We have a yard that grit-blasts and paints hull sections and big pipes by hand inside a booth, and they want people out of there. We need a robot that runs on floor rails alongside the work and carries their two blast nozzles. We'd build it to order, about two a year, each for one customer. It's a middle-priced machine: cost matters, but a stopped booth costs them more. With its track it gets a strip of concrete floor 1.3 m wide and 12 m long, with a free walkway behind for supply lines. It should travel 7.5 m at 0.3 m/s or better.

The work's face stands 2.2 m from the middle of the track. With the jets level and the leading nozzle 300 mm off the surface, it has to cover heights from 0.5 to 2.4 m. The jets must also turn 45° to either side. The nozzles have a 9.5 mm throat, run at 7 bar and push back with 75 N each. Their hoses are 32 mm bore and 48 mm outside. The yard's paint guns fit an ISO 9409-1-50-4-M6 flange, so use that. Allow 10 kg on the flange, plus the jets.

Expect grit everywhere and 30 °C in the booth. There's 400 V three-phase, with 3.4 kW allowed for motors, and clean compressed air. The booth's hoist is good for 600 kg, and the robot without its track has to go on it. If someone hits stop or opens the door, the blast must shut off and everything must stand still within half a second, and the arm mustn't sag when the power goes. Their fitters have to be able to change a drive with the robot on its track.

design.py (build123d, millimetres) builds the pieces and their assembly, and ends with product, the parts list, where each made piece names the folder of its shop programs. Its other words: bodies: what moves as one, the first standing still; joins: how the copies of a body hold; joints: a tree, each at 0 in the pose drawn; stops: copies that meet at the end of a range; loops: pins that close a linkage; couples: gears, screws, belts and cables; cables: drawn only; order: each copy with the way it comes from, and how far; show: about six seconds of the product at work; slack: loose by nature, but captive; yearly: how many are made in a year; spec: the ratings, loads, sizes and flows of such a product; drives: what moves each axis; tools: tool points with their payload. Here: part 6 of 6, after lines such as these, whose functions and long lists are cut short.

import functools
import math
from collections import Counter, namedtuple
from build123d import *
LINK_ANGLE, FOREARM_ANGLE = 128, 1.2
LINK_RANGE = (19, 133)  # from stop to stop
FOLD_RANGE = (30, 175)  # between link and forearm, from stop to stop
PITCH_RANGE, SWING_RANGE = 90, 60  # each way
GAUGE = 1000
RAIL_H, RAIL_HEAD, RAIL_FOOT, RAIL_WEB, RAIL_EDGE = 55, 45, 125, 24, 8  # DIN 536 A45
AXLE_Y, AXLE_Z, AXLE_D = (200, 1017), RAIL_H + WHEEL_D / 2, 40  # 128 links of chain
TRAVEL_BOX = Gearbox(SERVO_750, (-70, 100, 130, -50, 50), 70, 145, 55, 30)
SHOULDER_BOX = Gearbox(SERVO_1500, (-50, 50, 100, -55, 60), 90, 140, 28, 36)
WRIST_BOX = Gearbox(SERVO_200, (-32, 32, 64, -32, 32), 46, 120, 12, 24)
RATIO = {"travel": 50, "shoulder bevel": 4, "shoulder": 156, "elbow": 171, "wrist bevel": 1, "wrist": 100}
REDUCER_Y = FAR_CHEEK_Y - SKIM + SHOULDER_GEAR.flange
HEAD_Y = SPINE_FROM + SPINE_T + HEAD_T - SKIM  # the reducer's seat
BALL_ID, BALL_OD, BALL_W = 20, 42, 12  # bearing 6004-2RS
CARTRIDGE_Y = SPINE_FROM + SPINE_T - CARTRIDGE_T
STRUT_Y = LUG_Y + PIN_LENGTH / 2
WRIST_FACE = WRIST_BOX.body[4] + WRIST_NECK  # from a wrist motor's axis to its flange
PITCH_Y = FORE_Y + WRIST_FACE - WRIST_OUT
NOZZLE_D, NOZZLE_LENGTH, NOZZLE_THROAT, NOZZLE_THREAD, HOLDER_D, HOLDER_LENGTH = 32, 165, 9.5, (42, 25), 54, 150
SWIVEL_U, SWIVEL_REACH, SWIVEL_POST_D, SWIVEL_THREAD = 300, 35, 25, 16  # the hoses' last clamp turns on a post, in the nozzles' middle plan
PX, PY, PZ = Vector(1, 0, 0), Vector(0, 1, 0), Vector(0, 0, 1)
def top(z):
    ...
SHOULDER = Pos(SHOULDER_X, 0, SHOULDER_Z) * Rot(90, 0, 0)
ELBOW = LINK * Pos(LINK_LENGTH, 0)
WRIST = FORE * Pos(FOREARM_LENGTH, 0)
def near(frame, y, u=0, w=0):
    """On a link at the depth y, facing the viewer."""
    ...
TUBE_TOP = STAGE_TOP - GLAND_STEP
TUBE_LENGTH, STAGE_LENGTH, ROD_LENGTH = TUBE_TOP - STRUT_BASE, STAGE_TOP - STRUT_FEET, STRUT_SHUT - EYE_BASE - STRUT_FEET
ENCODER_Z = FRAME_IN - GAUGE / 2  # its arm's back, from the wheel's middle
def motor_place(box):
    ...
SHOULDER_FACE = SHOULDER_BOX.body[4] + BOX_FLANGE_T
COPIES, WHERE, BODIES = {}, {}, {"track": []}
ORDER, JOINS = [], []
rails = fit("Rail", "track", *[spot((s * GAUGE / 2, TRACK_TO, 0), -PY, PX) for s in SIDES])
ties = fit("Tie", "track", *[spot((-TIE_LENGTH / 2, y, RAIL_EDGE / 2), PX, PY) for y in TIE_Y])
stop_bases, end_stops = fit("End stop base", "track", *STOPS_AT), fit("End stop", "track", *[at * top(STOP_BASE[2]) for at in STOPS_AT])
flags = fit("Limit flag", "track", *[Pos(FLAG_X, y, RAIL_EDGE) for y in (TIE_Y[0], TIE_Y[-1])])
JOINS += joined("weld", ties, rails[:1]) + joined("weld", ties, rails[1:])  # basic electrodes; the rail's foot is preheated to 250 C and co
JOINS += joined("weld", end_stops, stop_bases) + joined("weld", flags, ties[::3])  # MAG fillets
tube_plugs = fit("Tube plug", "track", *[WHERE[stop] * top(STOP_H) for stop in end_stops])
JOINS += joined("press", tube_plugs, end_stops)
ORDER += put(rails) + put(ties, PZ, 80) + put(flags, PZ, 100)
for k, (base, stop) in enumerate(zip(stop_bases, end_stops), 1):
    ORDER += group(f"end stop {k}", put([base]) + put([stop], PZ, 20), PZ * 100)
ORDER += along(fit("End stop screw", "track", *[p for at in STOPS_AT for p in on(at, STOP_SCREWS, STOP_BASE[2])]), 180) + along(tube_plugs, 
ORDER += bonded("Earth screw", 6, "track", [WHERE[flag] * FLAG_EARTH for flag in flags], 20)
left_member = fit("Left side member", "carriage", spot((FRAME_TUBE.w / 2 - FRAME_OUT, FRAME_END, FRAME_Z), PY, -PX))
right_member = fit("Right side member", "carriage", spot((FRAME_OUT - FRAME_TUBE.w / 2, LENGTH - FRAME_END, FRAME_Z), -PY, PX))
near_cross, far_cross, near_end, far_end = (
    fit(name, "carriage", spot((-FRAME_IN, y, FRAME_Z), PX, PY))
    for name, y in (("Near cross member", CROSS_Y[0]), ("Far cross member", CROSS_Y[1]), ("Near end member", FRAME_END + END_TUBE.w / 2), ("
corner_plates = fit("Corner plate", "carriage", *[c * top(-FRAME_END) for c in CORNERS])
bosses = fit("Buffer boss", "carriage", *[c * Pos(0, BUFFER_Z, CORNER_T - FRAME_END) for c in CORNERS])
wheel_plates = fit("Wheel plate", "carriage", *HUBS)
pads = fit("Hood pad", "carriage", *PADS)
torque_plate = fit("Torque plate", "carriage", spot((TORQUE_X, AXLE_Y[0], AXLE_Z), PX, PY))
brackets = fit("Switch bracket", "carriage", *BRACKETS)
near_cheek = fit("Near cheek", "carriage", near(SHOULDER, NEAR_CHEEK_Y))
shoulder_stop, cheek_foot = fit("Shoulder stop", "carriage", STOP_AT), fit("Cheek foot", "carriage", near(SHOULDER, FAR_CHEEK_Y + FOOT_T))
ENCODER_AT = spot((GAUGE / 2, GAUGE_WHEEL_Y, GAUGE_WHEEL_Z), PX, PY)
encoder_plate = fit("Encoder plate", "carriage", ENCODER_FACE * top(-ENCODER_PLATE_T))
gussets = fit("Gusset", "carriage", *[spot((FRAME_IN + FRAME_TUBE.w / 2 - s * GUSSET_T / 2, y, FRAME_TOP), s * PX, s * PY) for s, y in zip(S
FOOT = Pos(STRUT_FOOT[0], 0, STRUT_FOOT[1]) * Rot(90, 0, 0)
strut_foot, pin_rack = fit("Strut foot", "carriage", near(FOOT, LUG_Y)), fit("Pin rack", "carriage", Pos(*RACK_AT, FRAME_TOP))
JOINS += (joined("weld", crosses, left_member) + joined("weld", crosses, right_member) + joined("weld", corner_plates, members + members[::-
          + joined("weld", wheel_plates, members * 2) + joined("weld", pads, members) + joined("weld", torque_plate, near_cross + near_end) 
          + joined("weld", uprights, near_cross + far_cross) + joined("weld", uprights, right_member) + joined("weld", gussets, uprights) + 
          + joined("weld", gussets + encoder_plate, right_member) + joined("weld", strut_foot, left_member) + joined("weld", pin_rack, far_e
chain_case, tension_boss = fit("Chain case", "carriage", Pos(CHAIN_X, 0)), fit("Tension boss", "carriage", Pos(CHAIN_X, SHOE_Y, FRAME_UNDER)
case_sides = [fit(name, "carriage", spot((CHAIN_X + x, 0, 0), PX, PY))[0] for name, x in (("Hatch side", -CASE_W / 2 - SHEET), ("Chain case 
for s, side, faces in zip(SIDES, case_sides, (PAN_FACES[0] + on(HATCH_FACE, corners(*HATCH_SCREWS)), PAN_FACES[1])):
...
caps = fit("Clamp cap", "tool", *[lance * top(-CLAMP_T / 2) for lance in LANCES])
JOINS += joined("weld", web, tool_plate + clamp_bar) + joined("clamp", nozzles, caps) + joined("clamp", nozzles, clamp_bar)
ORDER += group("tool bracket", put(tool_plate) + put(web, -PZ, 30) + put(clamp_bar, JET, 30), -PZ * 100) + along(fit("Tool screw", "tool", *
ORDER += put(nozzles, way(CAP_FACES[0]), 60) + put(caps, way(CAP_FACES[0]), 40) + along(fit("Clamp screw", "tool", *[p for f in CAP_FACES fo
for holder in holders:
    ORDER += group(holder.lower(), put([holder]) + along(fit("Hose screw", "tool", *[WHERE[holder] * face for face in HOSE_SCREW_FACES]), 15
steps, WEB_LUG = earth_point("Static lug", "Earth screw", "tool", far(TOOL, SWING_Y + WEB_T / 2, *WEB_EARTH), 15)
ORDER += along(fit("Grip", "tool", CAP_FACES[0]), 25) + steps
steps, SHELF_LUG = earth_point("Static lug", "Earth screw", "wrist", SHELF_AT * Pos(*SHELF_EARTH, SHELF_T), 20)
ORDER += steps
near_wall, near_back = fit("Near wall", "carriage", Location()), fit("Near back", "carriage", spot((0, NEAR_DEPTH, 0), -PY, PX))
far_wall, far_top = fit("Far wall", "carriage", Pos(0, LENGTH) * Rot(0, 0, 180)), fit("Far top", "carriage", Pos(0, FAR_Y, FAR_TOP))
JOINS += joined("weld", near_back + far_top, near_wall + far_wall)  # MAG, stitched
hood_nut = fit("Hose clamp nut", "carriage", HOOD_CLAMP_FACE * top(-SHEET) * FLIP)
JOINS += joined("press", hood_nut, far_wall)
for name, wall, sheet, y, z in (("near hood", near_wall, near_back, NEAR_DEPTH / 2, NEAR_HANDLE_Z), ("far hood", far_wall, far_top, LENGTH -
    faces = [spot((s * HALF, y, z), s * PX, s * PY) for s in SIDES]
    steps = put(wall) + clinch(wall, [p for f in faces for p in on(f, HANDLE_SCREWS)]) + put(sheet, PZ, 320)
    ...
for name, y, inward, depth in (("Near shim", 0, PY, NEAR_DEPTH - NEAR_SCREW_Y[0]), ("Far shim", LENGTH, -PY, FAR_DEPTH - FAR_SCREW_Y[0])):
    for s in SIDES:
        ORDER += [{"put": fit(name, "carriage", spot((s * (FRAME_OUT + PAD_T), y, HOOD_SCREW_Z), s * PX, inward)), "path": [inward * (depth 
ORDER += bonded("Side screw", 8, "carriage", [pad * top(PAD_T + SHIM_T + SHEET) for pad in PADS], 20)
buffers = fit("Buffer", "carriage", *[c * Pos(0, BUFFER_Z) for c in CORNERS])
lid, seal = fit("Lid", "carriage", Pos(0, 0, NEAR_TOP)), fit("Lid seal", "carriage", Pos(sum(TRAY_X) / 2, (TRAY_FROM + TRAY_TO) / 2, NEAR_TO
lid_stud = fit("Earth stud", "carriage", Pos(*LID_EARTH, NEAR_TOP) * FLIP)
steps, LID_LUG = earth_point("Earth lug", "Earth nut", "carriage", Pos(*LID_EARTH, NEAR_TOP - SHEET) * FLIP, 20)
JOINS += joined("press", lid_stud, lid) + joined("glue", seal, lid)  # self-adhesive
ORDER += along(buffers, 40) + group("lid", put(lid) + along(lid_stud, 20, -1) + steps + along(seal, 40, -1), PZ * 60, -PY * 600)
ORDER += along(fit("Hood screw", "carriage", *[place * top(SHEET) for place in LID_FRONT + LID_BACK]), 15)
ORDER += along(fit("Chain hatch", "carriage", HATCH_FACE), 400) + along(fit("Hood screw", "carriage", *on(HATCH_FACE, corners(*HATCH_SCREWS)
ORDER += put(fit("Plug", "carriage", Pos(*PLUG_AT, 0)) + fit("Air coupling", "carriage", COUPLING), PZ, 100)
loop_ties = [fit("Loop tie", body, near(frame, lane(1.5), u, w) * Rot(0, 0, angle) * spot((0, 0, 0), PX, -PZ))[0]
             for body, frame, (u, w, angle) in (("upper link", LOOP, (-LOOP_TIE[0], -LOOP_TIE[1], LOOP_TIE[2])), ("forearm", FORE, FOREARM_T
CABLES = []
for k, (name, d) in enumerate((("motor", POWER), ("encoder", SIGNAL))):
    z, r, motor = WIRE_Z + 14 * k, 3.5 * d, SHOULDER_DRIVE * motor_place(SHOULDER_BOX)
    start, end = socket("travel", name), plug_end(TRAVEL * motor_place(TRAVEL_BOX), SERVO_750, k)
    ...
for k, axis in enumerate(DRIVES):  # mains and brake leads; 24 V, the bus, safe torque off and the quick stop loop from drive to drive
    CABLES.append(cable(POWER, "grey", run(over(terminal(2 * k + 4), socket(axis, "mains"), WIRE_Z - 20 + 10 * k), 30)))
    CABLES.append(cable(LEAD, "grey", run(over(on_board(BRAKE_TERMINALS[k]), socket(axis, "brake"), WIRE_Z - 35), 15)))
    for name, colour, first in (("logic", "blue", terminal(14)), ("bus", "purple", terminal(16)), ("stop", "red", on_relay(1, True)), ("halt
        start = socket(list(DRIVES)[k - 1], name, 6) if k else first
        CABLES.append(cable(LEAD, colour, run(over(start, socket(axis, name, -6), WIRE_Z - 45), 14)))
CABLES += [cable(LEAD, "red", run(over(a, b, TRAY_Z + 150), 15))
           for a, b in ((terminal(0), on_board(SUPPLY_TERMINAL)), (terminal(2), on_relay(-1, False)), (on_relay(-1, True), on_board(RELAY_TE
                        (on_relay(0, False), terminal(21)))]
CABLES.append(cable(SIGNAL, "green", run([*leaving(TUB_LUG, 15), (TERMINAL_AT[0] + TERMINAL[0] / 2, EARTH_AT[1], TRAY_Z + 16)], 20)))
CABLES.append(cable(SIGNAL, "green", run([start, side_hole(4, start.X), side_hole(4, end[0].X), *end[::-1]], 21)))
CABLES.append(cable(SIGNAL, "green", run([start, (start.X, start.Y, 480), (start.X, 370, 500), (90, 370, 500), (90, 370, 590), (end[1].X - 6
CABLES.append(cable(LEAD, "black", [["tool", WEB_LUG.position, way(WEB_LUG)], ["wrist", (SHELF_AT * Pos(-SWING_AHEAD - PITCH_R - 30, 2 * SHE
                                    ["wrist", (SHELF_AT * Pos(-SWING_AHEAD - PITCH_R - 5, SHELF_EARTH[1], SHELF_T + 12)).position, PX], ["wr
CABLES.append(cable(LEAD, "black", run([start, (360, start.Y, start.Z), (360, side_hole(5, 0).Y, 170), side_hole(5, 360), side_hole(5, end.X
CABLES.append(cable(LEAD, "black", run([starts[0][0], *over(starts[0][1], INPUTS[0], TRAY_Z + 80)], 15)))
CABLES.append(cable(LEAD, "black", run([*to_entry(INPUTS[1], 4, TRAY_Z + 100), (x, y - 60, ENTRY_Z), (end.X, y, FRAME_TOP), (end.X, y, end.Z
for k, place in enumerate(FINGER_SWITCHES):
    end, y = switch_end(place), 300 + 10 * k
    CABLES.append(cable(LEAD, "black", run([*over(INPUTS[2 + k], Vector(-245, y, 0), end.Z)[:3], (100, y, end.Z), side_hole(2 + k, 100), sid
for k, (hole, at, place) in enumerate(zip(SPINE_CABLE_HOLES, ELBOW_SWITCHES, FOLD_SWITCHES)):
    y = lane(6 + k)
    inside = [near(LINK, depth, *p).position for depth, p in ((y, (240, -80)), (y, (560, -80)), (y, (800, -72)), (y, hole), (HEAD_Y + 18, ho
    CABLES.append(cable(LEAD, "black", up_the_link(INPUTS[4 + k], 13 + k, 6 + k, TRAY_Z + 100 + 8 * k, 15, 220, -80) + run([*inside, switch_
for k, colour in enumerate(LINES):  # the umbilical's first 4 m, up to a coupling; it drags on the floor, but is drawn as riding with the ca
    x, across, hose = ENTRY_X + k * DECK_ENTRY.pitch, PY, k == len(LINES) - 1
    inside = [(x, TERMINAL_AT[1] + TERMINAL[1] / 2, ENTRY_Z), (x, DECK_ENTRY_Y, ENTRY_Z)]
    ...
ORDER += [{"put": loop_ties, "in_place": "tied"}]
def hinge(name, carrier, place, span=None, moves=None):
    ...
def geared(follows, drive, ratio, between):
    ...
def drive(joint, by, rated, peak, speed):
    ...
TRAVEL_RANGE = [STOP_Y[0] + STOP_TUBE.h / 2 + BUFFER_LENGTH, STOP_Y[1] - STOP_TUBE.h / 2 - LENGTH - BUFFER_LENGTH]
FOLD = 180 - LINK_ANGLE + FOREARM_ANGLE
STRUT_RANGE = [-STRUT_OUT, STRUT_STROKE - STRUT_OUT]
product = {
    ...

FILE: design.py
    "bodies": BODIES,

    "joins": JOINS,
    "joints": [
        {"name": "travel", "type": "slide", "on": "track", "moves": "carriage", "at": [-GAUGE / 2, AXLE_Y[0], RAIL_H], "axis": PY, "range": TRAVEL_RANGE},
        hinge("drive axle", "carriage", AXLES[0]),
        hinge("coupled axle", "carriage", AXLES[1]),
        hinge("measuring wheel", "carriage", ENCODER_AT * top(ENCODER_Z)),
        hinge("travel rotor", "carriage", TRAVEL * motor_place(TRAVEL_BOX)),
        hinge("shoulder", "carriage", near(SHOULDER, REDUCER_Y - 40), [a - LINK_ANGLE for a in LINK_RANGE], "upper link"),
        hinge("shoulder input", "carriage", SHOULDER_DRIVE * top(SHOULDER_FACE)),
        hinge("shoulder rotor", "carriage", SHOULDER_DRIVE * motor_place(SHOULDER_BOX)),
        hinge("elbow", "upper link", near(ELBOW, HEAD_Y + 50), [a - FOLD for a in FOLD_RANGE], "forearm"),
        hinge("elbow input", "upper link", near(ELBOW, CARTRIDGE_Y + BALL_W)),
        hinge("elbow rotor", "upper link", MOTOR_AT),
        hinge("pitch", "forearm", near(WRIST, PITCH_Y + 20), [-PITCH_RANGE, PITCH_RANGE], "wrist"),
        hinge("pitch input", "forearm", PITCH_DRIVE * top(WRIST_FACE)),
        hinge("pitch rotor", "forearm", PITCH_DRIVE * motor_place(WRIST_BOX)),
        hinge("swing", "wrist", TOOL_FACE * top(-20), [-SWING_RANGE, SWING_RANGE], "tool"),
        hinge("swing input", "wrist", SWING_DRIVE * top(WRIST_FACE)),
        hinge("swing rotor", "wrist", SWING_DRIVE * motor_place(WRIST_BOX)),
        {**hinge("hose swivel", "forearm", SWIVEL_AT * top(SWIVEL_REACH)), "slack": True},
        hinge("strut tube", "carriage", near(FOOT, STRUT_Y)),
        {"name": "strut stage", "type": "slide", "on": "strut tube", "moves": "strut stage", "at": (STRUT * top(TUBE_TOP - 10)).position, "axis": STRUT_WAY, "range": STRUT_RANGE},
        {"name": "strut rod", "type": "slide", "on": "strut stage", "moves": "strut rod", "at": (STAGE_AT * top(STAGE_LENGTH - 5)).position, "axis": STRUT_WAY, "range": STRUT_RANGE},
    ],
    "loops": [{"between": ["strut rod", "upper link"], "at": STRUT_B, "axis": -PY}],
    # The wrist has no stops: the controller limits it.
    "stops": [{"joint": "travel", "at": TRAVEL_RANGE[0], "between": [buffers[0], end_stops[0]]}, {"joint": "travel", "at": TRAVEL_RANGE[1], "between": [buffers[3], end_stops[1]]},
              *[{"joint": "shoulder", "at": a - LINK_ANGLE, "between": [fingers[0], pad]} for a, pad in zip(LINK_RANGE, shoulder_pads[::-1])],
              *[{"joint": "elbow", "at": a - FOLD, "between": [stop_plate[0], pad]} for a, pad in zip(FOLD_RANGE, elbow_pads)]],
    "couples": [
        {"follows": "drive axle", "drive": "travel", "between": [wheels[0], rails[0]], "friction": True},
        {"follows": "measuring wheel", "drive": "travel", "between": [measuring_wheel[0], rails[1]], "friction": True},
        {"follows": "coupled axle", "drive": "drive axle", "between": sprockets[::-1], "belt": "Chain-1"},
        geared("travel rotor", "drive axle", RATIO["travel"], travel_input + hollow_shaft),
        geared("shoulder input", "shoulder", RATIO["shoulder"], shoulder_gear + shoulder_output),
        geared("shoulder rotor", "shoulder input", RATIO["shoulder bevel"], shoulder_input + shoulder_shaft),
        geared("elbow input", "elbow", RATIO["elbow"], elbow_gear + elbow_output),
        {"follows": "elbow rotor", "drive": "elbow input", "between": small_pulley + large_pulley, "belt": "Belt-1"},
        geared("pitch input", "pitch", -RATIO["wrist"], [pitch_wave[2], pitch_wave[1]]),
        geared("pitch rotor", "pitch input", RATIO["wrist bevel"], [pitch_box[2], pitch_box[1]]),
        geared("swing input", "swing", -RATIO["wrist"], [swing_wave[2], swing_wave[1]]),
        geared("swing rotor", "swing input", RATIO["wrist bevel"], [swing_box[2], swing_box[1]]),
    ],
    "drives": [
        drive("travel", travel_servo + travel_rotor, 1000, 1500, 400),  # all four wheels pull; on smooth dry rails they slip at about 900 N, and the measuring wheel keeps the place
        drive("shoulder", shoulder_servo + shoulder_rotor, 1600, 3000, 20),  # the reducer's rating; motor and gearing give 2200
        drive("elbow", elbow_servo + elbow_rotor, 780, 1400, 30),
        drive("pitch", pitch_servo, 40, 82, 60),
        drive("swing", swing_servo, 40, 82, 90),
    ],
    "tools": [{"on": tool_plate[0], "at": TOOL_FACE.position, "payload_kg": 10}],
    # Supply, from the cabinet outside the booth by the plug and the umbilical to the terminal strip:
    #   orange: 400 V three-phase, 9 A, after the cabinet's isolator, 10 A fuses, filter and contactors; a grey lead from the strip to each of the five drives.
    #   yellow: 24 V, 10 A, in 4 mm2, for 7.9 A at most. The strip fuses it three ways: 6.3 A for the drives' logic (5 x 1 A, a blue lead looped from drive to drive),
    #           4 A for the board (five brakes 2.5 A, switches and lamps 0.1 A) and 1 A for relay and bus coupler (0.3 A).
    #           Its thin cores carry both channels of the stop circuit, its feedback, both channels of the blast valve's enable, and the six limit signals.
    #           A stop button, the booth's door or a lack of cooling air opens the relay: a stop of category 1.
    #           At once, two contacts shut the blast pot's normally closed valve, and the third opens the drives' quick-stop inputs: all axes ramp to rest within 0.25 s.
    #           After 0.5 s, two contacts open the drives' safe-torque-off inputs, and two cut both poles of the brakes' supply, whatever the board's transistors do.
    #           Each drive has by then closed its own brake at standstill, so the brakes only hold. The drives test them at each start.
    #   black: the field bus, looped from drive to drive.
    #   green: earth, 10 mm2, to the strip, and from it by leads of 10 mm2 to the tub, the lid and the frame. Hoods, deck and shield are bonded to the frame by contact washers,
    #           each motor and its link by its cable's earth core, the nozzles by bare clamps and a lead to the shelf, the track by the booth's lead to a limit flag's screw.
    # Each motor has a 9 mm cable (3 x 1.5 mm2, earth and a brake pair; 14 A peak at the shoulder, 8 A at travel and elbow, 3 A at the wrist) and a
    # 6.5 mm encoder cable from its own drive. A 4 mm lead takes each drive's brake request to the board, and the switched 24 V, 0.5 A back to its motor plug.
    # The limit switches (two each for travel, shoulder and elbow) have a 4 mm lead each to the board; the measuring wheel has one to the travel drive's second encoder input.
    # The second yellow line is a hose: 500 l/min of clean, dry air from the cabinet's regulator and flow switch sweep the tub and keep it above the booth's pressure.
    # The air takes 10 W/K and the walls 5 W/K, so the drives' 200 W at most warm the tub by 13 K: 43 C in a booth of 30 C.
    "cables": CABLES,
    "order": ORDER,
    "show": [
        {"move": {"shoulder": -38, "elbow": 40, "pitch": -28}, "seconds": 1.4},
        {"move": {"travel": 1400, "swing": 40}, "seconds": 1.4},
        {"move": {"shoulder": -62, "elbow": 35, "pitch": 1, "swing": -40}, "seconds": 1.2},
        {"move": {"travel": -600, "swing": 0}, "seconds": 1.6},
        {"move": {"travel": 0, "shoulder": 0, "elbow": 0, "pitch": 0}, "seconds": 1.4},
    ],

    "spec": {
        "grams": 920000,  # estimate: robot 440 kg, track 475 kg, nozzles and bracket 5 kg
        "volts": 400,
        "watts": 3400,
        "loads": [{"on": nozzle, "newtons": 75, "way": -JET, "at": WHERE[nozzle].position} for nozzle in nozzles],  # each jet at 7 bar
        # The hoses and their valve belong to the blast pot. From the clamps on hood and link they arch over the elbow, 2.2 and 2.3 m free, to the swivel on the near side,
        # and from there hang in a loop, 1.8 m free, to the holders, where four screws hold each; the swivel turns with them to keep their bends near R300 or wider
        "flows": [{"of": "air", "bar": 7, "in": (WHERE[n] * top(5 - HOLDER_LENGTH)).position, "out": (WHERE[n] * top(NOZZLE_LENGTH - 5)).position, "bore": NOZZLE_THROAT} for n in nozzles],
    },
}
